Hand-over note after the visit to the regional fire and rescue purchasing group.

They are preparing a tender for a weatherproof folding quadcopter. Crews will use it for search, fire-ground watch and inspection when rain keeps their present aircraft in the van. Expect 400 a year. It is a middle-priced product: price is scored, but so are repair at the station and spares.

What they ask for:

- Payload 1.96 kg. Mass ready to fly, with batteries and no payload, 4.04 kg, so 6 kg at take-off.
- Hover 25 minutes (0.42 h) without payload, drawing no more than 470 W so that the van's charger keeps up.
- Hold position in a 12 m/s wind, with payload.
- Rain protection IP43 in flight, and a battery change in the rain. Air temperature -10 to +50 °C.
- Turning propellers stay within a circle of 1.3 m. Standing height at most 400 mm.
- Folded, it goes into a van locker 500 by 500 by 350 mm, propellers on.
- One person makes it ready in five minutes, without tools.
- A damaged rotor drive is exchanged at the station with hexagon keys only.

What it must fit:

- Their battery packs: 22.2 V, 4,500 mAh, 99.9 Wh, 133 by 85 by 43 mm, 570 g, with the four long edges stepped in by about 5 by 6 mm. Each has its own switch and is rainproof except at the contacts on one end. How many we carry is up to us.
- Their camera and drop carriers: four M3 screws on a rectangle of 98 by 120 mm. A carrier hangs up to 140 mm below its mounting face and must clear the ground. The cameras take 12 V.

They land on roads and rough grass, often with some sideways drift, and will ask about hard landings. Satellite positioning and compass must work beside the power wiring. Video and control go over a 7 W radio at 2.4 GHz.

The designer's answer:

**Lift inside a 1.3 m circle**

At 6 kg each of four rotors carries 14.7 N. I want at least twice that at full throttle, for wind and for stopping a descent. With 80 mm between tips the circle holds propellers of up to 490 mm. Small ones would shorten the arms, but hover power rises as the diameter falls: 380 mm would need 440 / 380 = 1.16 times the power of 440, which at the 4.6 kg it came to is more than the 470 W allow. I take 440 mm propellers and 740 mm between opposite shafts. Neighbouring shafts stand 523 mm apart, so tips clear by 83.

A propeller of 6 inch pitch should need 0.29 N m at 4,000 rpm to carry its share of 6 kg. A direct-drive outrunner with a 42 by 16 mm stator is rated at 0.35 N m and 0.8 peak. At 310 rpm a volt it idles at 6,900 rpm on 22.2 V, and I estimate 35 N at full throttle: 4 × 35 / 59 = 2.4 times the weight. No gearbox is needed. I size the structure for 38 N at each hub. Fresh packs at 25.2 V could drive a rotor past that, so the motor boards still need a speed limit of 6,400 rpm.

Stator and magnet ring are bought; the turned base and bell are ours, because the motor must live in rain. The bell has a closed roof and vents under its rim, and a flange on the distance ring covers the upper bearing. Thrust passes from the bell into the shaft's shoulder, then through a circlip into the lower 696 bearing. A wave washer preloads the upper one.

The motor controller could sit in the hull, but then three heavy phase wires would cross each fold. I put it in the pod under the motor, so only two supply wires and a signal lead cross, and its heat goes through a pad into metal in the downwash. That makes the pod a cup with a deck, bosses and a tube socket. At 1,600 a year it is die-cast in A380, with the socket bored afterwards.

**A fold that holds thrust and keeps wires dry**

Arms that fold sideways would have to lie 127 mm from the centre, where the hull's sides stand at 118 to 128. Folded down, the arms hang beside the legs, in height the landing gear needs anyway.

The hinge is a fork on the arm root and an ear on the tongue, both turned from 7075. The pin sits 7 mm below the arm's axis so that the wires pass above it. An 11 mm ear and a 12.5 mm wire hole stack to 23.5 mm, inside a 27.1 mm spigot. The hole's bush has an 11.5 mm bore, which passes the arm's finished plug. The tube is bought carbon, 25 by 23: 38 N × 161 mm / 435 mm³ gives 14 MPa.

An over-centre lever would lock faster, but it leaves the fold open to water. I choose a union nut that covers the joint and draws the tongue by a 45° cone. A hand torque of 3 N m gives some 550 N between the end faces. Their upper contact edge lies 12 mm above the axis, so the arm tips open about it at 550 × 12 / 183 = 36 N of thrust, just under the 38. At 2 N m it does so at 24 N, and beyond that the collar's sleeve and the pin carry the arm. Either could do so alone at 38 N × 183 mm = 7.0 N m: the sleeve with 7,000 / 1,360 mm³ = 5 MPa, the pin, 19 mm below that edge, with 370 N / 15 mm² = 25 MPa of shear. That is the price of a hand-tightened lock, with six turns on each of four collars. A collar that works off its thread and slides back lets its arm drop in flight when thrust falls below the arm's weight, so each needs a sprung catch that engages only when tight. That need is missed: the catch's teeth, its spring and a release for cold wet hands have to be worked out.

A pin in a clearance eye would let the arm twist and lean its rotor. A key on the tongue, 10.14 wide in a 10.2 slot, limits this to 0.03 / 12.5, or 0.14° each way.

**Packs outside the hull**

One pack gives 100 Wh, which at 470 W is 13 minutes. So two work in parallel. Inside the hull they would need a sealed door that opens beside the electronics, in the rain. I hang them end to end in an open cage, since their cases are rainproof. Each slides on aluminium rails into a floating connector, squeezes a sponge gasket round the contacts and clicks behind a sprung acetal latch. An ideal diode for each pack stops one charging the other and leaves an empty bay's contacts dead.

The cage's sides and decks and the payload plate are routed from phenolic laminate, the two centre plates from glass-epoxy. Neither needs tooling or can short a chafed wire. The centre plates, 1.5 mm thick and 28 apart, clamp the arm roots and leg sockets between them. They are the frame's weak spot. In phenolic of 2 mm, at about the same weight, I estimate 28 MPa at most in free flight, but 51 in a hard landing with side drift, against about 50 that it bears for good. In glass-epoxy these become 50 and 91 MPa, and it breaks at some 340.

The legs are 16 mm carbon tubes splayed by 14°, gripped in milled sockets above and brackets at the cage. At 3 g on two legs each takes 97 N, of which 23 N bends it: over 163 mm that is 3.8 N m, or 23 MPa. Moulded nylon tees join them to the skids, which end in rubber feet.

**Hull and wiring**

The PC-ABS shell parts at the arm axes, so the roots drop in and no hole has to be threaded over an arm. Moulding gives lap joint, bosses and screw wells in one shot. A sponge strip seals the lap and a rubber seal each arm. The radio sits on a finned spreader that passes through the floor. In still air 7 W / (190 cm² × 10 W/m²K) gives 37 K.

Receiver and compass lie on the upper plate at the rear, under plastic only. The arms' supply pairs are twisted in the hull, yet I still expect about 2.5 µT of disturbance in the hover. The camera has its own 12 V converter and fuse.

**Blades, and the order of building**

The blades are moulded in glass-filled nylon, fed at the root. Each turns on a steel bush held at both ends, between a milled hub and its cap, and folds along the arm.

Roots, sockets and spacers go on the lower plate first, then the lower shell, the power board, the flight controller and the upper plate. The cage is squared on the bench, slides up two legs, and the other two legs pass through it. Arms and drives follow, then the cover. To change a drive, the crew takes out the packs and eight cover screws, unplugs the arm, pulls the wire seal from its root, removes one locating and two pinch screws, and draws the leads out through root and tube. Hexagon keys do all of it.

**Against the note**

Not yet in the model below: the collar catches named at the fold, the motor boards' speed limit, and mesh on the motors' vents. The first two hold up its release.

- **Mass: missed.** Rotors 4 × 122, arms 4 × 250, collars 4 × 45, centre 1,800 and packs 2 × 570 add up to 4.6 kg against 4.04. With full payload it takes off at 6.6 kg; within 6 kg it carries 1.4. Shedding 0.56 kg means a third of the centre, so I ask the buyer whether 4.6 and 6.6 kg will do.
- **Payload 1.96 kg:** missed within 6 kg at take-off. At 6.6 kg it is lifted: each rotor then needs 0.32 N m of its rated 0.35, and thrust is 2.2 times the weight. The 0.32 is an estimate, so the motors' heat is to be tested at that weight in 50 °C air.
- **Hover power:** at 4.6 kg the shafts take 4 × 0.29 N m × 419 rad/s × (4.6 / 6)^1.5 = 326 W; 326 / 0.72 + 12 = 465 W. The 72 % is assumed, so to be tested.
- **25 minutes:** 200 Wh / 465 W is 26 minutes with the packs run flat. With a fifth kept for landing it is 21, so in service this is missed. At 4.04 kg it would be 160 Wh / 385 W, or a bare 25 minutes that hangs on the 72 %; if the mass stays, would 21 do for the buyer?
- **Wind:** with an assumed drag area of 0.07 m², 0.6 × 12² × 0.07 = 6 N, or 5° of lean at 6.6 kg. To be tested.
- **IP43:** missed at the motors, whose 2.5 mm vents let in the first digit's 1 mm wire. They need mesh, or the buyer's word that hull and pods suffice. The rest is to be tested, arm seals and battery gaskets first. So is a battery change in the rain, when the contacts lie open, though dead.
- **Temperature:** to be tested. On hot ground the radio's spreader reaches 87 °C; unless its maker allows that, it needs larger fins. A sintered nylon grille with 5 mm slots, screwed to the floor, keeps hands off its fins; the loss of cooling is to be measured.
- **Circle and height:** met, 1,180 and 344 mm.
- **Locker:** met, about 410 by 410 by 315 mm with the blades laid along the arms.
- **Ready in five minutes:** to be tested, with cold wet hands on the collars.
- **Drive exchange:** met as to tools, by the steps above. The pod's screws sit in liquid threadlocker, so spare drives must bring new ones with a dry patch.
- **Packs:** 85 by 43 mm passes the window of 87 by 44, but the stepped edges have 0.5 mm of play and must be measured before release.
- **Carriers:** met on level ground. The mounting faces stand 158 mm above the ground, which leaves 18 under a carrier. For rough grass that isn't shown; legs 30 mm longer would still fit the locker.
- **Hard landing with drift:** to be tested; centre plates of 2 mm phenolic would have no margin there, nor above 23 N on one rotor while the legs are held down. Those of 1.5 mm glass-epoxy take 51 × (2 / 1.5)² = 91 MPa in that landing and, with the legs held down and 38 N on one rotor, 50 × 38 / 23 × (2 / 1.5)² = 147 MPa, against some 340 at which it breaks.
- **Compass:** to be tested at full current. At 30 A an arm instead of 5, 2.5 µT becomes 15, against some 20 of horizontal field in central Europe, so the heading must be corrected by current or the compass moved away.
- **Satellite positioning:** to be tested with the radio sending 35 mm below the receiver; a shield between them may be needed.
- **Price:** not costed.

design.py (build123d, millimetres) builds the pieces and their assembly, and ends with product, the parts list, where each made piece names the folder of its shop programs. Its other words: bodies: what moves as one, the first standing still; joins: how the copies of a body hold; joints: a tree, each at 0 in the pose drawn; stops: copies that meet at the end of a range; springs: their two ends; cables: drawn only; order: each copy with the way it comes from, and how far; show: about six seconds of the product at work; carries: the load of its use; yearly: how many are made in a year; spec: the ratings, loads, sizes and flows of such a product; drives: what moves each axis; tools: tool points with their payload; balances: it walks, flies, swims or balances. Part 1 of 3:

FILE: design.py
"""Weatherproof folding quadcopter: four direct-drive rotors on folding arms, a sealed shell, a cage for two batteries, fixed skids."""

import functools
import math

from build123d import *


# ---------------------------------------------------------------- layout
DIAGONAL = 740
ARM_Z = 281
ARM_ANGLES = (225, 315, 45, 135)  # front right, front left, rear left, rear right; the front looks to -y
PROP_ANGLES = (-34, 42, -42, 48)
MOTOR_R = DIAGONAL / 2
HINGE_R = 180
LEG_Y, LEG_SPLAY = 54, 14
SKID_X, SKID_Z = 168, 10
CLEAR = {2: 2.4, 2.5: 2.9, 3: 3.4}  # clearance holes, ISO 273 medium
PITCH = {2.5: 0.45, 3: 0.5}
TAP_DEPTH, TAP_RUN_OUT = 7.5, 1.5  # blind threads, and the drilled hole beyond them
BREAK = 0.5  # lead-in chamfers and broken edges
SEAT_PLAY, MOULDED_PLAY, TUBE_BREAK = 0.05, 0.1, 0.3  # a tube's play in a bored and in a plastic clamp before it is pinched, and its ends' chamfer

# ---------------------------------------------------------------- shell
LOBE_R = 144  # from the centre to the face that an arm leaves
FRONT_Y, FRONT_X, LOBE_TIP_X, LOBE_SIDE_Y, SIDE_X, SIDE_Y = 118, 55, 68, 83, 128, 30
PLAN_RADII = (8, 8, 15, 60)
SHELL_DRAFT, SHELL_EDGE = 1.5, 5
WALL, SKIN = 2.1, 1.5  # sides; roof and floor
ROOF_Y = (0, 45, 85, 118, 145)
ROOF = {15: (315, 314, 308, 301, 295), 45: (315, 314, 308, 301, 295), 75: (313, 312, 309, 306, 303), 105: (310, 310, 308, 306, 303), 135: (305, 305, 304, 303, 301)}  # x: heights at ROOF_Y
FLOOR_Z, FLOOR_X, FLOOR_SLOPE, FLOOR_BLEND = 238, 78, 24, 30
SKIRT, LAP_PLAY, LAP_H, STRIP_W, STRIP_H, STRIP_GAP = 1.0, 0.2, 3, 1, 1.4, 0.95  # lap joint and its sponge strip, squeezed by a third
NICHE_W, NICHE_Y, NICHE_TOP, NICHE_R = 22, 111, 273, 2
PANEL_W, PANEL_H, PANEL_T, LAMP_Z, LAMP_D = 17, 26, 1, 258, 8
ARM_HOLE_D = 33
COVER_SCREWS = [(sx * x, sy * y) for x, y in ((70, 116), (116, 20)) for sx in (1, -1) for sy in (1, -1)]
BOSS_D, BOSS_DRAFT, WELL_D, WELL_WALL, WELL_FLOOR = 7, 0.75, 6.4, 1.2, 2
INSERT_D, INSERT_L = 4, 4
SHELL_SCREWS = [(sx * 60, sy * 45) for sx in (1, -1) for sy in (1, -1)]
SHELL_PILOT_D, SHELL_PILOT_L, SHELL_CORING_D = 2.3, 9, 3.6
LEG_HOLE_D, LEAD_HOLE_D, LEAD_HOLE_X, LEAD_X, LEAD_Y, LEAD_D, DATA_X, DATA_D = 20, 18, 11.5, 10.5, 2.3, 4, 7.2, 1.5  # an XT60 plug passes the leads' hole
CAMERA_AT, CAMERA_D, VENT_AT, VENT_D = (0, -70), 12, (-22, -70), 6
BARREL_L = {LAMP_D: 10, CAMERA_D: 10, VENT_D: 5}
PANEL_NUTS, PANEL_NUT_T = {LAMP_D: (0.75, 10), CAMERA_D: (1, 14), VENT_D: (0.75, 8)}, 2  # thread: pitch, across flats
SEAL_D, SEAL_T, SEAL_LIP_D, SEAL_LIP_T, SEAL_GROOVE, SEAL_GRIP = 44, 3.5, 35.5, 1.5, 2.6, 0.5

# ---------------------------------------------------------------- centre frame
PLATE_T, PLATE_GAP = 1.5, 28
LOWER_Z, UPPER_Z = ARM_Z - PLATE_GAP / 2 - PLATE_T, ARM_Z + PLATE_GAP / 2
PLATE_Y, PLATE_ARM_R, PLATE_ARM_W, PLATE_CORNER = 98, 139, 42, 4
PLATE_SIDE = ((117, 64), (117, 42), (106, 31))
SPACERS = [(sx * x, sy * y) for x, y in ((42, 91), (99, 22)) for sx in (1, -1) for sy in (1, -1)]
SPACER_D = 5.5
LEAD_WINDOW = (72, 34, 26)  # centre x, length, width
PLATE_LEG_HOLE_D = 18
ARM_WINDOW_R, ARM_WINDOW, BOARD_WINDOW, HATCH_Y, HATCH = 96, (22, 28, 5), (84, 50, 10), -20, (92, 132, 6)
RADIO_WINDOW, CABLE_SLOT_AT, CABLE_SLOT, DRIVER_HOLE_D = (70, 50, 4), (46, -70), (28, 14), 7

# ---------------------------------------------------------------- arm; x runs outward from the hinge pin
TUBE_D, TUBE_WALL, TUBE_L, TUBE_FROM = 25, 1, 120, 29
TUBE_HOLE_AT, TUBE_HOLE_D, TUBE_PIN_D, TUBE_PIN_L = 5, 3.1, 3, 4  # two holes in line clock the tube on its tongue and the pod on the tube
BOND, PRESS = 0.1, 0.02  # room for adhesive, and the interference of press fits, on the diameter
ROOT_FROM, ROOT_BAR_D, ROOT_RIB, ROOT_RIB_PITCH, ROOT_W, ROOT_WAIST_D, ROOT_BORE, ROOT_SCREW_Y = -67, 44, 6, 20, 34.5, 25.4, 23, 14
ROOT_SCREWS = [(ROOT_FROM + ROOT_RIB / 2 + k * ROOT_RIB_PITCH, s * ROOT_SCREW_Y) for k in (0, 1) for s in (1, -1)]
NECK_D, NECK_FROM = 27, ROOT_FROM + ROOT_RIB_PITCH + ROOT_RIB
SEAL_SEAT_D, SEAL_SEAT_TO = 28.5, LOBE_R - HINGE_R + SEAL_T - BREAK  # wider than the neck, so that the seal is stretched little over the thread
COLLAR_FROM, COLLAR_TO, GRIP_TO, GRIP_D, COLLAR_D = -19, 55, 7.5, 36.5, 31.5
FLUTES, FLUTE_R, FLUTE_DEPTH = 8, 10, 1.6
SLEEVE_BORE, SPIGOT_D, TAIL_BORE, TAIL_LIP, TAIL_ROOM_D = 27.2, 27.1, 25.3, 3, 29.3  # the collar's sliding fit over the fold, and its tail on the tube
THREAD_D, THREAD_PITCH, COLLAR_TURNS, RELIEF_D, RELIEF_L = 30, 1.5, 6, 30.2, 3  # M30 x 1.5, greased
THREAD_TO = COLLAR_FROM + COLLAR_TURNS * THREAD_PITCH
RING_AT, RING_CORD, RING_GROOVE_W, RING_GROOVE_D = 23, 1.5, 2, 24.8
PIN_D, PIN_L, PIN_WALL, PIN_SLOT, PIN_DROP, EYE_D = 4, 20, 0.8, 0.48, 7, 4.1  # a spring pin, ISO 8752
BUTT_X, FORK_W, FORK_ROUND, EAR_R, FOLD_WASHER_GAP = 6.6, 10.2, 8, 5.5, 0.7  # a wave washer on each side of the ear brakes the fold
EAR_W, FORK_FLOOR = FORK_W - 2 * FOLD_WASHER_GAP, -EAR_R - (EYE_D - PIN_D) / 2
KEY_W, KEY_H, TOOTH_Z = FORK_W - 0.06, 1.6, 10.5  # the tongue's key fits the fork, so that the collar cannot twist the arm
WIRE_HOLE_D, WIRE_HOLE_Z, WIRE_BUSH_BORE, END_WALL = 12.5, 4.8, 11.5, 2.5  # the arm's plugs pass the bushes
TONGUE_TO, ARM_BORE = 51, 21
POWER_WIRE_D, SIGNAL_WIRE_D, WIRE_SEAL_D, WIRE_SEAL_T, WIRE_SEAL_SLIT, POWER_WIRE_AT, SIGNAL_WIRE_Z = 3, 2, 25, 4, 0.15, (2.8, -1), 4
WIRE_HOLES = [(y, POWER_WIRE_AT[1], POWER_WIRE_D) for y in (POWER_WIRE_AT[0], -POWER_WIRE_AT[0])] + [(0, SIGNAL_WIRE_Z, SIGNAL_WIRE_D)]
WIRE_SLITS = [((x, y), (math.copysign(WIRE_SEAL_D / 2, x), y) if x else (0, WIRE_SEAL_D / 2)) for x, y, _ in WIRE_HOLES]

# ---------------------------------------------------------------- pod; origin where motor and arm axes cross
POD_D, POD_H, POD_DRAFT, POD_EDGE = 63, 22, 1.5, 1
DECK_T, POD_BORE, POD_CORE_DRAFT, GLAND_D, GLAND_H = 2, 58.6, 2.5, 60, 2.1
SOCKET_D, SOCKET_FROM, SOCKET_TO, SOCKET_END_D = 28, -81, -38, 18.6
TUBE_STOP = HINGE_R + TUBE_FROM + TUBE_L - MOTOR_R
POD_WIRE_D = 11
LUG_X, LUG_Z, LUG_R, LUG_W, POD_SLIT, POD_SLIT_TO = (-70, -56), -16.5, 3.8, 11, 2, -50
LOCATOR_X, LOCATOR_Z, LOCATOR_BOSS_D, LOCATOR_L = TUBE_STOP - TUBE_HOLE_AT, -15, 6, 4  # the screw that enters the tube's hole
LID_T, LID_D, LID_SPIGOT_D, LID_SPIGOT_H, LID_WELL_D, LID_WELL_FLOOR, LID_PLAY = 1.5, 62.4, 57.6, 2.8, 5, 1.5, 0.3
POD_VENT_AT, POD_VENT_HOLE, POD_VENT_D, POD_VENT_T = (12, 0), 2, 8, 0.3
PAD_T, PAD_GAP, PAD_STEM, PAD_BAR, PAD_CORNER = 4, 3.4, (13, 14), (14, 40), 1  # a T that passes between the motor's screws
BOARD_T, ESC_D, ESC_SCREW_R, ESC_BOSS_D, ESC_THREAD = 1.6, 54, 22.5, 6, (3.6, 0.7)  # blind, so that the deck stays tight
ESC_TOP = POD_H / 2 - DECK_T - PAD_GAP
ESC_SCREWS = [(ESC_SCREW_R * math.cos(math.radians(a)), ESC_SCREW_R * math.sin(math.radians(a))) for a in (0, 120, 240)]
PHASES, PHASE_HOLE_D, WIRE_SLEEVE_D = [(16, y) for y in (-9, 0, 9)], 3.2, 3.5  # each sleeve's wall is squeezed by a fifth
ESC_FEED, ESC_SIGNAL, WIRE_PAD_HOLE = (-20, 4.5), (-21, 0), 2.15  # solder pads of supply and signal

# ---------------------------------------------------------------- motor; z rises from the pod's deck
MOTOR_D, MOTOR_H = 48, 36
FOOT_CIRCLE, PILOT_D, PILOT_H, BASE_T = 30, 20, 0.6, 4
MOTOR_SCREWS = [(sx * FOOT_CIRCLE / 8**0.5, sy * FOOT_CIRCLE / 8**0.5) for sx in (1, -1) for sy in (1, -1)]
TOWER_D, TOWER_STEP_D, TOWER_H, TOWER_BORE = 18, 21, 28, 13
SHAFT_D, BEARING_D, BEARING_W, BEARING_INNER_D, BEARING_Z = 6, 15, 5, 8.9, (2.5, 23)  # 696
STATOR_D, STATOR_Z, STACK, SLOTS, COIL_RISE = 42, 12, 16, 24, 2.5
MAGNETS, MAGNET_BORE, YOKE_BORE, YOKE_D, YOKE_Z, YOKE_TOP, YOKE_SKIRT_BORE = 22, 42.5, 44.8, 46, 4.5, 29, 46.8
YOKE_LINE_Z, YOKE_LINE_W, YOKE_LINE_DEPTH = 17, 0.8, 0.2
BELL_Z, BELL_ROOF, BELL_CHAMFER = 25, 4, 2.5  # the bell laps only the top of the magnet ring, whose full wall carries the magnets' flux
BELL_SKIN, BELL_BOSS_D, BELL_VENTS, BELL_VENT_D, BELL_VENT_Z = 2, 26, 12, 2.5, 31.5  # the roof is closed; air is thrown out under its rim
DRAIN_W, DRAIN_H = 2, 0.8  # lets water out from under the tower
CLIP_GROOVE_D, CLIP_GROOVE_W, CLIP_T, WAVE_T, SHAFT_END = 5.7, 0.8, 0.7, 0.5, 0  # DIN 471
CLIP_Z = BEARING_Z[0] - CLIP_T  # the thrust goes through the circlip straight into the lower bearing
HUB_PILOT_D, NOSE_D = 9, 4
DISTANCE_D, DISTANCE_H, SLINGER_D, SLINGER_T, SLINGER_GAP = 8.5, MOTOR_H - BELL_ROOF - TOWER_H, 20, 1, 0.5

# ---------------------------------------------------------------- propeller
PROP_D, PIVOT_R, PIVOT_D = 440, 17, 5  # pitch 6 inch
PIVOT_SEAT, CAP_SEAT, PIVOT_BORE = 0.9, 1, 3.1  # each blade turns on a bush that is clamped between counterbores of hub and cap
HUB_T, HUB_D, HUB_END_R, HUB_SCREW_R, CAP_T, CAP_W = 5, 26, 5, 9, 2.5, 10
BLADE_ROOT_T, BLADE_ROOT_D, WASHER_D, PTFE_T, RUBBER_T, RUBBER_GAP = 4.5, 16, 10, 0.5, 1, 0.8  # the blade's eye and its washers
HUB_TOP = MOTOR_H + HUB_T
BLADE_Z = HUB_TOP + RUBBER_GAP + PTFE_T + BLADE_ROOT_T / 2
CAP_Z = 2 * BLADE_Z - HUB_TOP
PIVOT_L = CAP_Z + CAP_SEAT - HUB_TOP + PIVOT_SEAT
# A rotor gives 39 N for 0.76 N m at 6500 rpm, 35 N on packs at 22.2 V, and carries its share of 6 kg at 4000 rpm and 0.29 N m.
# radius, leading edge ahead and up, chord, twist, thickness, thickness of the edges, camber as a share of the chord; edges of 0.8 fill in the mould
BLADE_SHANK = [(24, BLADE_ROOT_D / 2, 0, BLADE_ROOT_D, 0, BLADE_ROOT_T, BLADE_ROOT_T - 0.2, 0), (36, 8.5, 1.8, 22, 14, 3.7, 1.9, 0.02), (48, 10, 3.0, 34, 21.5, 3.1, 1.0, 0.04), (60, 12, 3.2, 39, 21, 2.9, 0.8, 0.05)]
BLADE_SPAN = [BLADE_SHANK[-1], (100, 11.5, 2.9, 33, 13.5, 2.4, 0.8, 0.05), (140, 9.5, 2.4, 27, 10, 2.0, 0.8, 0.05), (180, 7, 1.9, 21, 8, 1.6, 0.8, 0.05), (PROP_D / 2, 4.5, 1.5, 14, 6, 1.2, 0.8, 0.05)]
BLADE_NECK = BLADE_SHANK[0][0] - PIVOT_R
AEROFOIL = ((0.12, 0.76, 0.48), (0.35, 1, 0.97), (0.68, 0.64, 0.81))  # shares of chord, of thickness and of camber

# ---------------------------------------------------------------- landing gear; lengths along a leg count from the skid's axis
LEG_D, LEG_WALL, LEG_L, LEG_FROM = 16, 1, 275, 13.5
SKID_D, SKID_L = 10, 268
FOOT_D, FOOT_L, FOOT_SOCKET, FOOT_GRIP = 2 * SKID_Z, 20, 15, 0.8
TEE_D, TEE_H, TEE_NOSE_D, TEE_SLEEVE_D, TEE_SLEEVE_L, TEE_SCREW_Z, TEE_SEAT, TEE_SLIT = 19.5, 28, 13, 13.5, 17, 9.2, 3.3, 1
CLIP_AT, CLIP_H, CLIP_RING_D, CLIP_JAW_X, CLIP_JAW_BORE, CLIP_JAW_D, CLIP_TIPS, CLIP_NECK, CLIP_SCREW_X, CLIP_SLIT = 131, 17, 20.5, 24, 15.6, 21, (23.5, 29), 7.6, 12, 1.4
SOCKET_R, SOCKET_SHIFT, SOCKET_EAR_R, SOCKET_SCREWS = 10.2, 3.5, 3.2, [(-14.5, 5), (-14.5, -5)]
SOCKET_LUG_W, SOCKET_LUG_TO, SOCKET_PINCH, SLIT, LEG_STOP_D = 11, 19.5, (16.4, 8), 1, 13
BRACKET_Z, BRACKET_T, BRACKET_R, BRACKET_SHIFT, BRACKET_W, BRACKET_TO, BRACKET_PINCH = 168, 8, 9.8, 1, 13, 23, 11.8  # slit and pinch screw
BRACKET_LIP, BRACKET_SCREW_Y = 7, 3.5  # the end frame stands against a lip, and is screwed to one jaw only
SOCKET_INSIDE_R, BRACKET_INSIDE_R, HUB_INSIDE_R = 5.2, 2.5, 3.5  # hollow corners of milled outlines


def leg_x(z):
    return SKID_X - (z - SKID_Z) * math.tan(math.radians(LEG_SPLAY))


# ---------------------------------------------------------------- cage; origin in the middle of the battery bay
BAY_Z, BAY_W, BAY_H, CAGE_L, CAGE_T, RAIL = 198.5, 88, 44, 216, 1.5, 6
FRAME_X, FRAME_T, FRAME_W, FRAME_TOP = 142, 6, 124, 27.5
FRAME_FOOT = BRACKET_Z + BRACKET_T / 2 - BAY_Z
FRAME_WINDOW_W, FRAME_POCKET, FRAME_POCKET_AT = 87, (12, 40, 2), (53, 4)
FUNNEL_L, FUNNEL_ANGLE, FUNNEL_RELIEF = 2, 30, 0.55  # the window's lead-in, narrower beside the rails' screws
RAIL_Y, RAIL_Z = (BAY_W - RAIL) / 2, (BAY_H - RAIL) / 2
SIDE_SCREW_X, DECK_SCREW_X, POST_X, POST_Y = (30, 102), 90, 49, 60
SLOT_W, SLOT_R, TALL_SLOTS, TALL_SLOT_H, SHORT_SLOTS, SHORT_SLOT_H, SLOT_ROW, LONG_SLOT = 6.5, 2, (58, 71, 83, 96), 19, (20, 41), 12, 8, (21, 6, 11)
DECK_WINDOWS, DECK_WINDOW = (33, 61, 89), (20, 27, 17)  # centres; length, width, offset
PAYLOAD_L, PAYLOAD_W, PAYLOAD_T, PAYLOAD_WINDOW, INDEX_AT, INDEX_D, INDEX_L = 116, 134, 2, (78, 70), (19, -POST_Y), 3, 8
PAYLOAD_SLOT_Y, PAYLOAD_SLOT, LEAD_SLOT = 48, (70, 12), (20, 11)
POST_H, POST_D, POST_FLANGE_D, POST_END_D, POST_GROOVE = 14.5, 6, 12, 7.5, (-11.5, -4)
BLOCK_T, BLOCK_W, BLOCK_SCREW_Y, BLOCK_WINDOW = 5, 70, 31, (46, 34, 4)
CONTACT_T, CONTACT_W, CONTACT_H, CONTACT_BLADES, BLADE_OUT = 10.5, 44, 22, (-13, -9, -3, 1, 5, 12), 8.5  # the blades' uneven pitch keys the pack
CONTACT_EARS, CONTACT_EAR_T, CONTACT_SCREWS, CONTACT_FLOAT = 68, 3.2, [(28.5, 5.5), (-28.5, -5.5)], 0.5  # it floats on two shoulder screws
SHOULDER_D, SHOULDER_L, SHOULDER_THREAD = 4, 4, 4
SHROUD, SHROUD_WALL, SHROUD_L, SHROUD_PLAY, SHROUD_LEAD = (36, 15, 3), 1.5, 9.5, 0.15, 0.8  # guards the blades, and finds the pack before they do
GASKET_T, GASKET_GAP, OVERTRAVEL = 3, 2, 0.6  # sponge round the shroud seals the contacts and holds the pack against its latch
BATTERY_FROM = BLOCK_T / 2 + CONTACT_T + GASKET_GAP
BATTERY_W, BATTERY_PLAY, BATTERY_NOSE = 85, 0.5, 3
BATTERY_L = FRAME_X + FRAME_T - BATTERY_FROM

# ---------------------------------------------------------------- battery latch; x runs away from the bay, from the housing's middle
LATCH_Y, LATCH_BITE, LATCH_TRAVEL, LATCH_PLAY = 53.5, 3, 4, 0.2
LATCH_L, LATCH_W, LATCH_T, LATCH_LAND, LATCH_RAMP = 17, 9, 6, 0.6, 30
LATCH_TIP = BATTERY_W / 2 - LATCH_BITE - LATCH_Y
THUMB_X, THUMB, THUMB_H = -4, (3, 7, 1.4), 5
HOUSING, HOUSING_H, HOUSING_END, LATCH_SCREWS = (17, 22, 2), 7.6, 7.3, [(0, 8), (0, -8)]
SPRING_D, SPRING_WIRE, SPRING_COILS, SPRING_FREE, SPRING_FROM = 4, 0.5, 13, 20, -8  # 4.6 N shut, 8.5 N open
SPRING_L = HOUSING_END - SPRING_FROM

# ---------------------------------------------------------------- avionics
HUB_BOARD_FLATS, STANDOFF_H, STANDOFF_FLATS, HUB_BOARD_SCREWS = 80, 10, 5.5, [(sx * 13.5, sy * 32.5) for sx in (1, -1) for sy in (1, -1)]
HUB_BOARD_Z = LOWER_Z + PLATE_T + STANDOFF_H
XT60 = dict(start=29, length=17, width=15.6, height=8.2, key=2.4, wall=0.9, depth=7.5, grip=8, pitch=7.2, pins=30.6, hole=2.7, minus=0)  # for the packs
XT30 = dict(start=31, length=13, width=10.2, height=5.2, key=1.5, wall=0.6, depth=6, grip=6, pitch=5, pins=29.5, hole=1.9, minus=-1)  # for the arms
PACK_ANGLES = (0, 180)
FC_FEED, CAMERA_FEED, RADIO_FEED, DATA_FEED = (0, -35), (0, -28), (0, 35), (4.2, 28)  # small sockets on top of the power board
FC_Y, FC_SIZE, FC_PAD_T, FC_PORTS = -71, (58, 39, 17), 2, [(y, z) for y in (9, -9) for z in (5, 12)]
FC_PAD = (FC_SIZE[0] - 4, FC_SIZE[1] - 4, 3)
PLUG_W, PLUG_H, PLUG_L, PLUG_IN = 8, 4, 7, 3.5
RADIO_Y, RADIO_SIZE, RADIO_SCREWS, RADIO_PORTS = 66, (68, 48, 21), [(sx * 28, sy * 16) for sx in (1, -1) for sy in (1, -1)], [(-14, 12), (14, 12), (0, 12)]
SPREADER_L, SPREADER_W, SPREADER_T, SINK_L, SINK_W, FINS, FIN_T, FIN_PITCH, FIN_H = 90, 54, 1.5, 82, 42, 12, 1.2, 7, 15
GRILLE_T, GRILLE_SLOT, GRILLE_RIM, GRILLE_STEP, GRILLE_EAR = 2, 5, 4, (-18, -13.5), (14, 10)  # its bottom steps up beside the cage
GRILLE_SCREWS = [(s * 50, 80) for s in (1, -1)]
GNSS_Y, GNSS_D, GNSS_H = 66, 34, 10  # on the upper plate, with only the plastic roof above it
ANTENNA_AT, ANTENNA_SIZE = (46, -78), (14, 40, 1.2)

UP = (Align.CENTER, Align.CENTER, Align.MIN)
DOWN = (Align.CENTER, Align.CENTER, Align.MAX)
CUT = Mode.SUBTRACT
HERE, FLIP, ALONG_X = Location(), Rot(180, 0, 0), Rot(0, 90, 0)


def tan(degrees):
    return math.tan(math.radians(degrees))


def along_arm(u, v, angle=45):
    """The point in plan that lies u along an arm and v to its left."""
    c, s = math.cos(math.radians(angle)), math.sin(math.radians(angle))
    return u * c - v * s, u * s + v * c


def both(values):
    return [s * v for v in values for s in (1, -1)]


def half_section(profile, axis="Z"):
    """The face that turns into a round piece; profile: (place along the axis, diameter) all round it."""
    with BuildSketch(Plane.XZ if axis == "Z" else Plane.XY) as sketch:
        with BuildLine():
            Polyline(*[(d / 2, a) if axis == "Z" else (a, d / 2) for a, d in profile], close=True)
        make_face()
    return sketch.sketch


def blind_thread(size, depth=TAP_DEPTH, run_out=TAP_RUN_OUT):
    """What drill and tap take out below z = 0."""
    with BuildPart() as hole:
        Cylinder(size / 2, depth, align=DOWN)
        Cylinder((size - PITCH[size]) / 2, depth + run_out, align=DOWN)
    return hole.part


def leg_mouth(z, way):
    """The lead-in of a leg's slanting seat, where it leaves the flat face at z that looks up (1) or down (-1)."""
    radius = (LEG_D + SEAT_PLAY) / 2
    with BuildPart() as mouth:
        for depth, more in ((0, BREAK), (2 * BREAK, -BREAK)):
            with BuildSketch(Plane.XY.offset(z - way * depth)):
                with Locations((-z * tan(LEG_SPLAY), 0)):
                    Ellipse(radius / math.cos(math.radians(LEG_SPLAY)) + more, radius + more)
        loft()
    return mouth.part


def rounded_outline(corners, radii, inset=0.0):
    """An outline with both axes of symmetry, from the corners of its first quadrant, taken clockwise."""
    quarter = list(zip(corners, radii))
    half = quarter + [((x, -y), r) for (x, y), r in quarter[::-1]]
    whole = (half + [((-x, -y), r) for (x, y), r in half])[::-1]
    with BuildSketch() as sketch:
        Polygon(*[p for p, _ in whole], align=None)
        for radius in sorted(set(radii)):
            fillet([v for v in sketch.vertices() if any(r == radius and math.dist((v.X, v.Y), p) < 0.01 for p, r in whole)], radius)
        if inset:
            offset(amount=-inset)
    return sketch.sketch


def round_inside_corners(sketch, radius):
    """The same outline with a cutter's radius in its hollow corners."""
    face = sketch.face()
    ring = lambda v: sum(face.is_inside((v.X + 0.2 * math.cos(k * math.pi / 12 + 0.05), v.Y + 0.2 * math.sin(k * math.pi / 12 + 0.05), 0)) for k in range(24))
    return face.fillet_2d(radius, [v for v in face.outer_wire().vertices() if ring(v) > 13])


# ================================================================ shell
def shell_plan(inset=0.0):
    face = LOBE_R * 2**0.5
    return rounded_outline([(FRONT_X, FRONT_Y), (LOBE_TIP_X, face - LOBE_TIP_X), (face - LOBE_SIDE_Y, LOBE_SIDE_Y), (SIDE_X, SIDE_Y)], PLAN_RADII, inset)


def roof_section(x, drop):
    crown = [(y, z - drop) for y, z in zip(ROOF_Y, ROOF[abs(x)])]
    crown = [(-y, z) for y, z in crown[:0:-1]] + crown
    with BuildSketch(Plane.YZ.offset(x)) as sketch:
        with BuildLine():
            Spline(*crown, tangents=[(1, 0.16), (1, -0.16)])
            Polyline(crown[-1], (ROOF_Y[-1], FLOOR_Z), (-ROOF_Y[-1], FLOOR_Z), crown[0])
        make_face()
    return sketch.sketch


@functools.cache
def cover_body(side=0.0, top=0.0):
    """The cover as a solid, its sides and its top set in by so much."""
    plan, sections = shell_plan(side), [roof_section(x, top) for x in sorted(both(ROOF))]
    with BuildPart() as body:
        extrude(plan.moved(Pos(0, 0, ARM_Z)), 45, taper=SHELL_DRAFT)
        loft(sections, mode=Mode.INTERSECT)
        fillet(body.faces().sort_by(Axis.Z)[-1].edges(), SHELL_EDGE - top)
    return body.part


@functools.cache
def tub_body(side=0.0, floor=0.0):
    """The lower shell as a solid with its niche, its sides and its floor set in by so much."""
    plan, far = shell_plan(side), SIDE_X + 10
    knee = FLOOR_X - floor * tan(FLOOR_SLOPE / 2)
    low, high = FLOOR_Z + floor, FLOOR_Z + floor + (far - knee) * tan(FLOOR_SLOPE)
    with BuildPart() as body:
        extrude(plan.faces()[0].moved(Pos(0, 0, ARM_Z) * Rot(180, 0, 0)), 50, taper=SHELL_DRAFT)
        with BuildSketch(Plane.XZ) as keel:
            Polygon((-far, high), (-knee, low), (knee, low), (far, high), (far, ARM_Z + 5), (-far, ARM_Z + 5), align=None)
            fillet(keel.vertices().group_by(Axis.Y)[0], FLOOR_BLEND - floor)
        extrude(amount=2 * SIDE_X, both=True, mode=Mode.INTERSECT)
        under = [f for f in body.faces() if f.normal_at().Z < -0.5]
        fillet([e for f in under for e in f.edges() if sum(any(e.is_same(o) for o in g.edges()) for g in under) == 1], SHELL_EDGE - floor)
        with BuildSketch(Plane.XY.offset(NICHE_TOP + floor).reverse()):
            with Locations((0, NICHE_Y + 15)):
                RectangleRounded(NICHE_W + 2 * side, 30 + 2 * side, NICHE_R + side)
        extrude(amount=NICHE_TOP - FLOOR_Z + 5, taper=-SHELL_DRAFT, mode=CUT)
    return body.part


def pegs(points, diameter, start, end, draft=BOSS_DRAFT):
    """Upright bosses or pins that are so thick at start, and grow by their draft toward end."""
    other = diameter + 2 * abs(end - start) * tan(draft)
    lower, upper = (diameter, other) if start < end else (other, diameter)
    with BuildPart() as part:
        with Locations(*[(x, y, min(start, end)) for x, y in points]):
            Cone(lower / 2, upper / 2, abs(end - start), align=UP)
    return part.part


def arm_holes(diameter=ARM_HOLE_D, length=20):
    with BuildPart() as part:
        for angle in ARM_ANGLES:
            with Locations(Rot(0, 0, angle) * Pos(LOBE_R - 6, 0, ARM_Z) * Rot(0, 90, 0)):
                Cylinder(diameter / 2, length, align=UP)
    return part.part


def lap_ring(outer, inner, height, gap):
    """A band that follows the shell's rim between two insets, with a gap at each arm."""
    outside, inside = shell_plan(outer), shell_plan(inner)
    with BuildPart() as ring:
        extrude(outside, height)
        extrude(inside, height, mode=CUT)
        with PolarLocations(LOBE_R, 4, ARM_ANGLES[0]):
            Box(12, gap, 2 * height + 2, mode=CUT)
    return ring.part


@functools.cache
def make_upper_cover():
    outside, within, room, rebate, holes = cover_body(), cover_body(WALL / 2, SKIN / 2), cover_body(WALL, SKIN), shell_plan(SKIRT), arm_holes()
    bosses, cores = pegs(COVER_SCREWS, BOSS_D, ARM_Z, ARM_Z + 36) & within, pegs(COVER_SCREWS, 3.4, ARM_Z, ARM_Z + 36, -0.5) & cover_body(WALL / 2, SKIN - 0.2)
    with BuildPart() as cover:
        add(outside)
        add(room, mode=CUT)
        extrude(rebate.moved(Pos(0, 0, ARM_Z)), LAP_H + STRIP_GAP, taper=SHELL_DRAFT, mode=CUT)
        add(bosses)
        add(cores, mode=CUT)
        with Locations(*[(x, y, ARM_Z) for x, y in COVER_SCREWS]):
            Cylinder(INSERT_D / 2, INSERT_L + 1, align=UP, mode=CUT)
        add(holes, mode=CUT)
    return cover.part


def slope_place(x, y):
    """On the outside of the sloping floor, with z pointing out."""
    return Pos(x, y, FLOOR_Z + (abs(x) - FLOOR_X) * tan(FLOOR_SLOPE)) * Rot(0, 0, 0 if x > 0 else 180) * Rot(0, 180 - FLOOR_SLOPE, 0)


LEG_HOLE_X = (leg_x(FLOOR_Z) + FLOOR_X * tan(FLOOR_SLOPE) * tan(LEG_SPLAY)) / (1 + tan(FLOOR_SLOPE) * tan(LEG_SPLAY))
LEG_HOLES = [slope_place(sx * LEG_HOLE_X, sy * LEG_Y) for sx in (1, -1) for sy in (1, -1)]
NICHE = Pos(0, -NICHE_Y + (NICHE_TOP - LAMP_Z) * tan(SHELL_DRAFT), LAMP_Z) * Rot(90 + SHELL_DRAFT, 0, 0)


def shell_wells(skin=0.0):
    """Open from below: the wells of the cover's screws, and the coring of the bosses under the frame."""
    return pegs(COVER_SCREWS, WELL_D + 2 * skin, ARM_Z - WELL_FLOOR + skin, FLOOR_Z - 1) + pegs(SHELL_SCREWS, SHELL_CORING_D + 2 * skin, LOWER_Z - SHELL_PILOT_L - SKIN + skin, FLOOR_Z - 1)


@functools.cache
def lower_shell_moulding():
    outside, within, room, lip = tub_body(), tub_body(WALL / 2, SKIN / 2), tub_body(WALL, SKIN), lap_ring(SKIRT + LAP_PLAY, WALL, LAP_H, ARM_HOLE_D + LAP_PLAY)
    towers = (pegs(COVER_SCREWS, WELL_D + 2 * WELL_WALL, ARM_Z, FLOOR_Z) + pegs(SHELL_SCREWS, BOSS_D - 1, LOWER_Z, FLOOR_Z)) & within
    wells, pilots, holes = shell_wells(), pegs(SHELL_SCREWS, SHELL_PILOT_D, LOWER_Z, LOWER_Z - SHELL_PILOT_L, -0.5), arm_holes()
    studs, stud_pilots = pegs(GRILLE_SCREWS, BOSS_D - 1, FLOOR_Z + SHELL_PILOT_L + SKIN, FLOOR_Z + SKIN / 2), pegs(GRILLE_SCREWS, SHELL_PILOT_D, FLOOR_Z, FLOOR_Z + SHELL_PILOT_L, -0.5)
    with BuildPart() as shell:
        add(outside)
        add(room, mode=CUT)
        add(towers)
        add(studs)
        add([wells, pilots, stud_pilots, holes], mode=CUT)
        add(lip.moved(Pos(0, 0, ARM_Z)))
        with Locations(*[(x, y, ARM_Z) for x, y in COVER_SCREWS]):
            Cylinder(CLEAR[3] / 2, 2 * WELL_FLOOR + 1, mode=CUT)
        with BuildSketch(Plane.XY.offset(FLOOR_Z)):
            with Locations((LEAD_HOLE_X, 0), (-LEAD_HOLE_X, 0)):
                Circle(LEAD_HOLE_D / 2)
            with Locations(CAMERA_AT):
                Circle(CAMERA_D / 2 + BOND)
            with Locations(VENT_AT):
                Circle(VENT_D / 2 + BOND)
            with Locations((0, RADIO_Y)):
                RectangleRounded(SINK_L + 1, SINK_W + 1, 1)
        extrude(amount=SKIN, mode=CUT)
    return shell.part


def make_lower_shell():
    moulding = lower_shell_moulding()
    with BuildPart() as shell:
        add(moulding)
        with Locations(*LEG_HOLES):
            Cylinder(LEG_HOLE_D / 2, 2 * SKIN + 1, mode=CUT)
        with Locations(NICHE):
            Cylinder(LAMP_D / 2 + BOND, 2 * WALL + 1, mode=CUT)
    return shell.part


def sealing_strip(axis):
    """Lies on the lower shell's lip; its ends press on the root seals."""
    ring = lap_ring(SKIRT + LAP_PLAY, SKIRT + LAP_PLAY + STRIP_W, STRIP_H, ARM_HOLE_D - 2 * LAP_PLAY)
    with BuildPart() as strip:
        add(ring.solids().sort_by(axis)[-1])
    return strip.part


def make_front_strip():
    return sealing_strip(Axis.Y)


def make_side_strip():
    return sealing_strip(Axis.X)


def make_side_panel():
    with BuildPart() as panel:
        with BuildSketch():
            RectangleRounded(PANEL_W, PANEL_H, NICHE_R)
            Circle(LAMP_D / 2 + BOND, mode=CUT)
        extrude(amount=PANEL_T)
    return panel.part


def make_root_seal():
    """A grommet round the arm's neck; z runs outward from the shell's face."""
    back, groove = -SEAL_GROOVE - SEAL_LIP_T, ARM_HOLE_D + SEAL_GRIP
    section = half_section([(back, SEAL_SEAT_D - SEAL_GRIP), (back, groove), (back + 0.8, SEAL_LIP_D), (-SEAL_GROOVE, SEAL_LIP_D), (-SEAL_GROOVE, groove), (0, groove), (0, SEAL_D), (SEAL_T, SEAL_D), (SEAL_T, SEAL_SEAT_D - SEAL_GRIP)])
    with BuildPart() as seal:
        revolve(section, Axis.Z)
        fillet(seal.edges().group_by(Axis.Z)[-1].sort_by(SortBy.RADIUS)[-1], 2)
    return seal.part


# ================================================================ centre frame
SOCKET_X = leg_x(ARM_Z)
PLATE_FACES = [side * Pos(0, 0, PLATE_GAP / 2) for side in (HERE, FLIP)]
ROOT_HOLES = [along_arm(HINGE_R + x, y, angle) for angle in ARM_ANGLES for x, y in ROOT_SCREWS]
SOCKET_HOLES = [(sx * (SOCKET_X + x), sy * LEG_Y + y) for sx in (1, -1) for sy in (1, -1) for x, y in SOCKET_SCREWS]
FRAME_HOLES = ROOT_HOLES + SOCKET_HOLES + SPACERS


def plate_outline():
    edge = PLATE_ARM_W / 2
    corners = [(PLATE_Y - edge * 2**0.5, PLATE_Y), along_arm(PLATE_ARM_R, edge), along_arm(PLATE_ARM_R, -edge), *PLATE_SIDE]
    outline = rounded_outline(corners, [PLATE_CORNER] * len(corners))
    with BuildSketch() as sketch:
        add(outline)
        with Locations(*FRAME_HOLES):
            Circle(CLEAR[3] / 2, mode=CUT)
        with PolarLocations(ARM_WINDOW_R, 4, ARM_ANGLES[0]):
            RectangleRounded(*ARM_WINDOW, mode=CUT)
    return sketch.sketch


def make_lower_plate():
    outline = plate_outline()
    with BuildPart() as plate:
        with BuildSketch():
            add(outline)
            with Locations(*SHELL_SCREWS, *HUB_BOARD_SCREWS):
                Circle(CLEAR[3] / 2, mode=CUT)
            with GridLocations(2 * leg_x(LOWER_Z + PLATE_T / 2), 2 * LEG_Y, 2, 2):
                Circle(PLATE_LEG_HOLE_D / 2, mode=CUT)
            with GridLocations(2 * LEAD_WINDOW[0], 0, 2, 1):
                RectangleRounded(*LEAD_WINDOW[1:], 6, mode=CUT)
            RectangleRounded(*BOARD_WINDOW, mode=CUT)
            with Locations((0, RADIO_Y)):
                RectangleRounded(*RADIO_WINDOW, mode=CUT)
            with Locations(*[(x, CABLE_SLOT_AT[1]) for x in both(CABLE_SLOT_AT[:1])]):
                SlotOverall(*CABLE_SLOT, rotation=90, mode=CUT)
        extrude(amount=PLATE_T)
    return plate.part


def make_upper_plate():
    outline = plate_outline()
    with BuildPart() as plate:
        with BuildSketch():
            add(outline)
            with Locations((0, HATCH_Y)):
                RectangleRounded(*HATCH, mode=CUT)
            with Locations(*SHELL_SCREWS):
                Circle(DRIVER_HOLE_D / 2, mode=CUT)
            with GridLocations(2 * LEAD_WINDOW[0], 0, 2, 1):
                RectangleRounded(*LEAD_WINDOW[1:], 6, mode=CUT)
        extrude(amount=PLATE_T)
    return plate.part


def socket_outline():
    with BuildSketch() as sketch:
        SlotCenterToCenter(2 * SOCKET_SHIFT, 2 * SOCKET_R)
        with Locations((SOCKET_SCREWS[0][0] / 2, 0)):
            RectangleRounded(-SOCKET_SCREWS[0][0] + 2 * SOCKET_EAR_R, 2 * (SOCKET_SCREWS[0][1] + SOCKET_EAR_R), SOCKET_EAR_R)
        with Locations((0, -SOCKET_LUG_TO / 2)):
            RectangleRounded(SOCKET_LUG_W, SOCKET_LUG_TO, 1)
    return round_inside_corners(sketch.sketch, SOCKET_INSIDE_R)


LEG_STOP = LEG_FROM + LEG_L - (ARM_Z - SKID_Z) / math.cos(math.radians(LEG_SPLAY))


@functools.cache
def make_leg_socket_a():
    """Stands between the plates; the leg's axis passes through its middle, and the outer jaw pinches it."""
    outline, leg, hole, mouth = socket_outline(), Plane(Rot(0, -LEG_SPLAY, 0)), blind_thread(3), leg_mouth(-PLATE_GAP / 2, -1)
    with BuildPart() as socket:
        extrude(outline, PLATE_GAP / 2, both=True)
        with Locations(leg.offset(LEG_STOP)):
            Cylinder((LEG_D + SEAT_PLAY) / 2, PLATE_GAP + 5, align=DOWN, mode=CUT)
            Cylinder(LEG_STOP_D / 2, PLATE_GAP, mode=CUT)
        add(mouth, mode=CUT)
        with Locations((0, -SOCKET_LUG_TO / 2 - 1, 0)):
            Box(SLIT, SOCKET_LUG_TO, PLATE_GAP, mode=CUT)
        with Locations(Pos(0, -SOCKET_PINCH[0], SOCKET_PINCH[1]) * Rot(0, 90, 0)):
            Cylinder(CLEAR[3] / 2, SOCKET_LUG_W, align=UP, mode=CUT)
            Cylinder(3 / 2, SOCKET_LUG_W, align=DOWN, mode=CUT)
        with Locations(*PLATE_FACES), Locations(*SOCKET_SCREWS):
            add(hole, mode=CUT)
    return socket.part


def make_leg_socket_b():
    other = make_leg_socket_a()
    with BuildPart() as socket:
        add(other)
        mirror(about=Plane.XZ, mode=Mode.REPLACE)
    return socket.part


# ================================================================ arm
ROOT_NOSE = [(BUTT_X, SPIGOT_D - 2 * BREAK), (BUTT_X - BREAK, SPIGOT_D), (THREAD_TO, SPIGOT_D), (THREAD_TO, THREAD_D - 2), (THREAD_TO - 1, THREAD_D), (COLLAR_FROM, THREAD_D)]
ROOT_OUTSIDE = [*ROOT_NOSE, (COLLAR_FROM, NECK_D), (SEAL_SEAT_TO, NECK_D), (SEAL_SEAT_TO, SEAL_SEAT_D), (NECK_FROM, SEAL_SEAT_D),
                (NECK_FROM, ROOT_BAR_D), (NECK_FROM - ROOT_RIB, ROOT_BAR_D), (NECK_FROM - ROOT_RIB, ROOT_WAIST_D),
                (ROOT_FROM + ROOT_RIB, ROOT_WAIST_D), (ROOT_FROM + ROOT_RIB, ROOT_BAR_D), (ROOT_FROM, ROOT_BAR_D)]
ROOT_INSIDE = [(ROOT_FROM, ROOT_BORE + 2 * BREAK), (ROOT_FROM + BREAK, ROOT_BORE), (FORK_FLOOR - END_WALL, ROOT_BORE), (FORK_FLOOR - END_WALL, 0)]
CHEEK_CENTRE = (BUTT_X - FORK_ROUND, FORK_ROUND - PIN_DROP - BUTT_X)


def rib_outline():
    with BuildSketch() as outline:
        RectangleRounded(ROOT_W, PLATE_GAP, 1.5)
    return outline.sketch


def make_arm_root():
    """Two ribs between the plates, a neck through the shell, the collar's thread, and the hinge's fork."""
    section, ribs, hole = half_section([(BUTT_X, 0), *ROOT_OUTSIDE, *ROOT_INSIDE], "X"), rib_outline(), blind_thread(3)
    with BuildPart() as root:
        revolve(section, Axis.X)
        with BuildSketch(Plane.YZ.offset(ROOT_FROM)):
            Circle(ROOT_BAR_D)
            add(ribs, mode=CUT)
        extrude(amount=NECK_FROM - ROOT_FROM, mode=CUT)
        with Locations((FORK_FLOOR, 0, 0)):
            Box(SPIGOT_D, FORK_W, THREAD_D, align=(Align.MIN, Align.CENTER, Align.CENTER), mode=CUT)
        with BuildSketch(Plane.XZ):  # the cheeks are rounded below the pin, where the tongue swings past
            with Locations(CHEEK_CENTRE):
                Rectangle(FORK_ROUND + 1, FORK_ROUND + 1, align=(Align.MIN, Align.MAX))
                Circle(FORK_ROUND, mode=CUT)
        extrude(amount=SPIGOT_D, both=True, mode=CUT)
        with Locations(Pos(FORK_FLOOR - END_WALL, 0, WIRE_HOLE_Z) * ALONG_X):
            Cylinder(WIRE_HOLE_D / 2, END_WALL, align=UP, mode=CUT)
        with Locations(Pos(0, 0, -PIN_DROP) * Rot(90, 0, 0)):
            Cylinder(PIN_D / 2, THREAD_D, mode=CUT)
        with Locations(*PLATE_FACES), Locations(*ROOT_SCREWS):
            add(hole, mode=CUT)
    return root.part


def on_cone(diameter):
    """Where the cone of 45 degrees, by which the collar draws the tongue, has that diameter."""
    return TUBE_FROM - (diameter - TUBE_D) / 2, diameter


PLUG_D, TUBE_PIN_X = TUBE_D - 2 * TUBE_WALL - BOND, TUBE_FROM + TUBE_HOLE_AT
TONGUE_PLUG = [(TONGUE_TO, PLUG_D - 2 * BREAK), (TONGUE_TO - BREAK, PLUG_D), (TUBE_FROM, PLUG_D), on_cone(TUBE_D), on_cone(SPIGOT_D)]
RING_GROOVE = (RING_AT + RING_GROOVE_W / 2, RING_AT - RING_GROOVE_W / 2)
TONGUE_OUTSIDE = [*TONGUE_PLUG, (RING_GROOVE[0], SPIGOT_D), (RING_GROOVE[0], RING_GROOVE_D), (RING_GROOVE[1], RING_GROOVE_D), (RING_GROOVE[1], SPIGOT_D), (-EAR_R, SPIGOT_D)]


def make_tongue():
    """The hinge's ear, a key, a pilot with the friction ring, the collar's cone, and a plug that is bonded and pinned into the tube."""
    section = half_section([*TONGUE_OUTSIDE, (-EAR_R, 0), (BUTT_X + END_WALL, 0), (BUTT_X + END_WALL, ARM_BORE), (TONGUE_TO, ARM_BORE)], "X")
    with BuildPart() as tongue:
        revolve(section, Axis.X)
        with BuildSketch(Plane.YZ.offset(BUTT_X)):
            Circle(SPIGOT_D)
            with Locations((0, -PIN_DROP)):
                Rectangle(EAR_W, 2 * EAR_R, mode=CUT)
        extrude(amount=-BUTT_X - EAR_R, mode=CUT)
        with BuildSketch(Plane.XZ):
            with Locations((0, -PIN_DROP)):
                Rectangle(EAR_R + 1, 2 * EAR_R + 2, align=(Align.MAX, Align.CENTER))
                Circle(EAR_R, mode=CUT)
        extrude(amount=EAR_W, both=True, mode=CUT)
        with BuildSketch(Plane.YZ.offset(BUTT_X)):  # the key: a shoulder at the ear's foot, which stays in the fork, and a tooth with a lead-in above the wires
            with Locations((0, TOOTH_Z)):
                Rectangle(KEY_W, SPIGOT_D, align=(Align.CENTER, Align.MIN))
            Circle(SPIGOT_D / 2, mode=Mode.INTERSECT)
            with Locations((0, -PIN_DROP)):
                Rectangle(KEY_W, 2 * EAR_R)
        extrude(amount=-KEY_H)
        chamfer(tongue.edges().filter_by(Axis.Z).group_by(Axis.Z)[-1].group_by(Axis.X)[0], BREAK)
        with Locations(Pos(BUTT_X - KEY_H, 0, WIRE_HOLE_Z) * ALONG_X):
            Cylinder(WIRE_HOLE_D / 2, KEY_H + END_WALL + 1, align=UP, mode=CUT)
        with Locations(Pos(0, 0, -PIN_DROP) * Rot(90, 0, 0)):
            Cylinder(EYE_D / 2, EAR_W, mode=CUT)
        with Locations((TUBE_PIN_X, 0, 0)):
            Cylinder(TUBE_HOLE_D / 2, TUBE_D, align=DOWN, mode=CUT)
    return tongue.part


COLLAR_GRIP = [(COLLAR_FROM, GRIP_D - 3), (COLLAR_FROM + 2.5, GRIP_D)]
COLLAR_SLEEVE = [(COLLAR_TO, COLLAR_D - 2 * BREAK), (COLLAR_TO - BREAK, COLLAR_D), (GRIP_TO, COLLAR_D), (GRIP_TO, GRIP_D - 2), (GRIP_TO - 1, GRIP_D)]
RELIEF_TO, TAIL_ROOM, THREAD_CORE = THREAD_TO + RELIEF_L, (TUBE_FROM + TAIL_LIP, COLLAR_TO - TAIL_LIP), THREAD_D - 1.6
COLLAR_NUT = [(COLLAR_FROM, THREAD_D + 2 * BREAK), (COLLAR_FROM + BREAK, THREAD_D), (THREAD_TO, THREAD_D), (THREAD_TO, RELIEF_D), (RELIEF_TO, RELIEF_D)]
COLLAR_BORE = [(RELIEF_TO, THREAD_CORE), (RELIEF_TO + 1.5, SLEEVE_BORE), on_cone(SLEEVE_BORE), on_cone(TAIL_BORE)]
COLLAR_TAIL = [(TAIL_ROOM[0], TAIL_BORE), (TAIL_ROOM[0], TAIL_ROOM_D), (TAIL_ROOM[1], TAIL_ROOM_D), (TAIL_ROOM[1], TAIL_BORE), (COLLAR_TO, TAIL_BORE)]
FLUTE_AT = GRIP_D / 2 - FLUTE_DEPTH + FLUTE_R


def make_collar():
    """A union nut: it screws onto the root and draws the tongue by its cone, so that the fold's faces butt with some 550 N at 3 N m."""
    section = half_section(COLLAR_NUT + COLLAR_BORE + COLLAR_TAIL + COLLAR_SLEEVE + COLLAR_GRIP[::-1], "X")
    with BuildPart() as collar:
        revolve(section, Axis.X)
        with BuildSketch(Plane.YZ.offset(COLLAR_FROM)):
            with PolarLocations(FLUTE_AT, FLUTES):
                Circle(FLUTE_R)
        extrude(amount=GRIP_TO - COLLAR_FROM + 1, mode=CUT)
    return collar.part

def make_wire_seal(slits=WIRE_SLITS):
    """Plugs the root and the pod and grips the arm's three wires, so that only the slack between them moves with the fold; its slits let it onto the finished leads, and close in the bore."""
    with BuildPart() as seal:
        with BuildSketch():
            Circle(WIRE_SEAL_D / 2)
            for x, y, diameter in WIRE_HOLES:
                with Locations((x, y)):
                    Circle(diameter / 2, mode=CUT)
            for start, end in slits:
                SlotArc(Edge.make_line(start, end), WIRE_SEAL_SLIT, mode=CUT)
        extrude(amount=WIRE_SEAL_T)
    return seal.part


def tube(diameter, wall, length):
    with BuildPart() as part:
        with BuildSketch():
            Circle(diameter / 2)
            Circle(diameter / 2 - wall, mode=CUT)
        extrude(amount=length)
    return part.part


def carbon_tube(diameter, wall, length, holes=()):
    """As its maker cuts, chamfers and drills it; the holes look to +x."""
    plain = tube(diameter, wall, length)
    with BuildPart() as part:
        add(plain)
        chamfer(part.edges().filter_by(GeomType.CIRCLE).group_by(SortBy.RADIUS)[-1], TUBE_BREAK)
        for z in holes:
            with Locations(Pos(0, 0, z) * ALONG_X):
                Cylinder(TUBE_HOLE_D / 2, diameter, align=UP, mode=CUT)
    return part.part


POD_RIM = -POD_H / 2 + LID_T
CEILING = POD_H / 2 - DECK_T


def pod_room():
    """What the die's lower half forms inside the pod."""
    section = half_section([(POD_RIM - 1, 0), (POD_RIM - 1, GLAND_D), (POD_RIM + GLAND_H, GLAND_D), (POD_RIM + GLAND_H, POD_BORE), (CEILING, POD_BORE - 2 * (CEILING - POD_RIM - GLAND_H) * tan(POD_CORE_DRAFT)), (CEILING, 0)])
    bosses = pegs(ESC_SCREWS, ESC_BOSS_D, ESC_TOP, CEILING, 5)
    with BuildPart() as room:
        revolve(section, Axis.Z)
        fillet(room.edges().group_by(Axis.Z)[-1], POD_EDGE)
        add(bosses, mode=CUT)
    return room.part


def pod_slide(start=SOCKET_FROM):
    """The core that forms the tube's socket with stock for boring, the wire seal's seat, and the way of the wires."""
    mouth, floor = TUBE_D - 0.5, TUBE_STOP + WIRE_SEAL_T
    seat = mouth - 2 * (floor - SOCKET_FROM) * tan(1)
    section = half_section([(start, 0), (start, mouth), *[(SOCKET_FROM, mouth)] * (start < SOCKET_FROM), (floor, seat), (floor, seat - 4), (-POD_D / 2 - 0.5, POD_WIRE_D + 1), (-POD_BORE / 2 + 3, POD_WIRE_D), (-POD_BORE / 2 + 3, 0)], "X")
    with BuildPart() as core:
        revolve(section, Axis.X)
    return core.part


def pod_outside():
    cup = half_section([(POD_RIM, 0), (POD_RIM, POD_D + 2 * POD_RIM * tan(POD_DRAFT)), (0, POD_D), (POD_H / 2, POD_D - POD_H * tan(POD_DRAFT)), (POD_H / 2, 0)])
    socket = half_section([(SOCKET_FROM, 0), (SOCKET_FROM, SOCKET_D), (SOCKET_TO, SOCKET_D), (-POD_D / 2 - 0.1, SOCKET_END_D), (-POD_BORE / 2, SOCKET_END_D), (-POD_BORE / 2, 0)], "X")
    boss = pegs([(LOCATOR_X, 0)], LOCATOR_BOSS_D, LOCATOR_Z, -TUBE_D / 2 + 2, 5)
    with BuildPart() as lugs:
        with BuildSketch(Plane.XZ):
            for x in LUG_X:
                with BuildLine():
                    nose = CenterArc((x, LUG_Z), LUG_R, 190, 160)
                    Polyline(nose @ 1, nose @ 1 + (nose % 1) * 7, nose @ 0 - (nose % 0) * 7, nose @ 0)
                make_face()
        extrude(amount=LUG_W, both=True)
        with BuildSketch(Plane.YZ.offset(SOCKET_FROM)):
            with Locations((0, LUG_Z)):
                Trapezoid(LUG_W + 20 * tan(1), 20, 89, rotation=180)
        extrude(amount=-SOCKET_FROM, mode=Mode.INTERSECT)
    with BuildPart() as pod:
        revolve(cup, Axis.Z)
        fillet(pod.edges().group_by(Axis.Z)[-1], POD_EDGE)
        revolve(socket, Axis.X)
        add([lugs.part, boss])
        with Locations((0, 0, POD_H / 2)):
            Cylinder(PILOT_D / 2 + BOND, PILOT_H + 0.2, align=DOWN, mode=CUT)
    return pod.part


def make_pod():
    outside, room, slide, hole = pod_outside(), pod_room(), pod_slide(), blind_thread(2.5, *ESC_THREAD)
    with BuildPart() as pod:
        add(outside)
        add([room, slide], mode=CUT)
        with Locations(Pos(TUBE_STOP, 0, 0) * Rot(0, 90, 0)):
            Cylinder((TUBE_D + SEAT_PLAY) / 2, -SOCKET_FROM, align=DOWN, mode=CUT)
        chamfer(pod.faces().sort_by(Axis.X)[0].inner_wires()[0].edges(), BREAK)
        with Locations((LOCATOR_X, 0, 0)):
            Cylinder(3 / 2, -LOCATOR_Z, align=DOWN, mode=CUT)
        with BuildSketch(Plane.XY):
            SlotCenterPoint((SOCKET_FROM, 0), (POD_SLIT_TO, 0), POD_SLIT)
        extrude(amount=LUG_Z - LUG_R - 1, mode=CUT)
        with Locations(*[Pos(x, 0, LUG_Z) * Rot(90, 0, 0) for x in LUG_X]):
            Cylinder(CLEAR[3] / 2, LUG_W, align=UP, mode=CUT)
            Cylinder(3 / 2, LUG_W, align=DOWN, mode=CUT)
        for points, diameter in ((MOTOR_SCREWS, CLEAR[3]), (PHASES, PHASE_HOLE_D)):
            with Locations(*points):
                Cylinder(diameter / 2, POD_H, align=UP, mode=CUT)
        with Locations(*[Pos(x, y, ESC_TOP) * FLIP for x, y in ESC_SCREWS]):
            add(hole, mode=CUT)
    return pod.part


def make_pod_cover():
    """Closes the pod; its three pillars press the motor board onto its bosses before its flange can meet the rim."""
    top = ESC_TOP - BOARD_T
    section = half_section([(-POD_H / 2, 0), (-POD_H / 2, LID_D - 1), (-POD_H / 2 + BREAK, LID_D), (POD_RIM - LID_PLAY, LID_D), (POD_RIM - LID_PLAY, LID_SPIGOT_D), (POD_RIM + LID_SPIGOT_H - 0.4, LID_SPIGOT_D), (POD_RIM + LID_SPIGOT_H, LID_SPIGOT_D - 0.6),
                            (POD_RIM + LID_SPIGOT_H, LID_SPIGOT_D - 2.4), (POD_RIM, LID_SPIGOT_D - 2.6), (POD_RIM, 0)])
    pillars, wells = pegs(ESC_SCREWS, LID_WELL_D + 2.2, top, POD_RIM), pegs(ESC_SCREWS, LID_WELL_D, top - LID_WELL_FLOOR, -POD_H / 2)
    with BuildPart() as cover:
        revolve(section, Axis.Z)
        add(pillars)
        add(wells, mode=CUT)
        with Locations(*ESC_SCREWS):
            Cylinder(CLEAR[2.5] / 2, POD_H, mode=CUT)
        with Locations(POD_VENT_AT):
            Cylinder(POD_VENT_HOLE / 2, POD_H, mode=CUT)
    return cover.part


def make_pod_vent():
    with BuildPart() as patch:
        Cylinder(POD_VENT_D / 2, POD_VENT_T, align=UP)
    return patch.part


def make_thermal_pad():
    with BuildPart() as pad:
        with BuildSketch() as tee:
            Rectangle(*PAD_BAR)
            Rectangle(*PAD_STEM, align=(Align.MIN, Align.CENTER))
            fillet(tee.vertices(), PAD_CORNER)
        extrude(amount=PAD_T)
    return pad.part


def make_motor_board():
    with BuildPart() as board:
        with BuildSketch():
            Circle(ESC_D / 2)
            with Locations(*ESC_SCREWS):
                Circle(2.7 / 2, mode=CUT)
            with Locations(*PHASES, *[(ESC_FEED[0], y) for y in both(ESC_FEED[1:])]):
                Circle(WIRE_PAD_HOLE / 2, mode=CUT)
        extrude(amount=BOARD_T)
    return board.part


# ================================================================ motor
BASE_OUTSIDE = [(-PILOT_H, PILOT_D - 0.6), (-PILOT_H + 0.3, PILOT_D), (0, PILOT_D), (0, MOTOR_D - 1), (BREAK, MOTOR_D), (BASE_T - BREAK, MOTOR_D), (BASE_T, MOTOR_D - 1), (BASE_T, TOWER_STEP_D),
                (STATOR_Z, TOWER_STEP_D), (STATOR_Z, TOWER_D - BOND / 2), (TOWER_H - 0.3, TOWER_D - BOND / 2), (TOWER_H, TOWER_D - BOND / 2 - 0.6)]
BEARING_SEAT, FLOATING_SEAT = BEARING_D - 0.01, BEARING_D + 0.01  # N7 for the lower 696 bearing; G6 for the upper one, which slides on its wave washer
WAVE_Z = BEARING_Z[1] - WAVE_T
BASE_INSIDE = [(TOWER_H, FLOATING_SEAT + 0.6), (TOWER_H - 0.3, FLOATING_SEAT), (WAVE_Z, FLOATING_SEAT), (WAVE_Z, TOWER_BORE), (BEARING_Z[0] + BEARING_W, TOWER_BORE), (BEARING_Z[0] + BEARING_W, BEARING_SEAT),
               (-PILOT_H + BREAK, BEARING_SEAT), (-PILOT_H, BEARING_SEAT + 1)]


def make_motor_base():
    section = half_section(BASE_OUTSIDE + BASE_INSIDE)
    with BuildPart() as base:
        revolve(section, Axis.Z)
        for points, diameter in ((MOTOR_SCREWS, 3), (PHASES, PHASE_HOLE_D)):
            with Locations(*points):
                Cylinder(diameter / 2, BASE_T, align=UP, mode=CUT)
        Box(DRAIN_W, MOTOR_D, 2 * DRAIN_H, align=(Align.CENTER, Align.MIN, Align.CENTER), mode=CUT)
    return base.part


BELL_OUTSIDE = [(BELL_Z, MOTOR_D - 0.8), (BELL_Z + 0.4, MOTOR_D), (MOTOR_H - BELL_CHAMFER, MOTOR_D), (MOTOR_H, MOTOR_D - 2 * BELL_CHAMFER)]
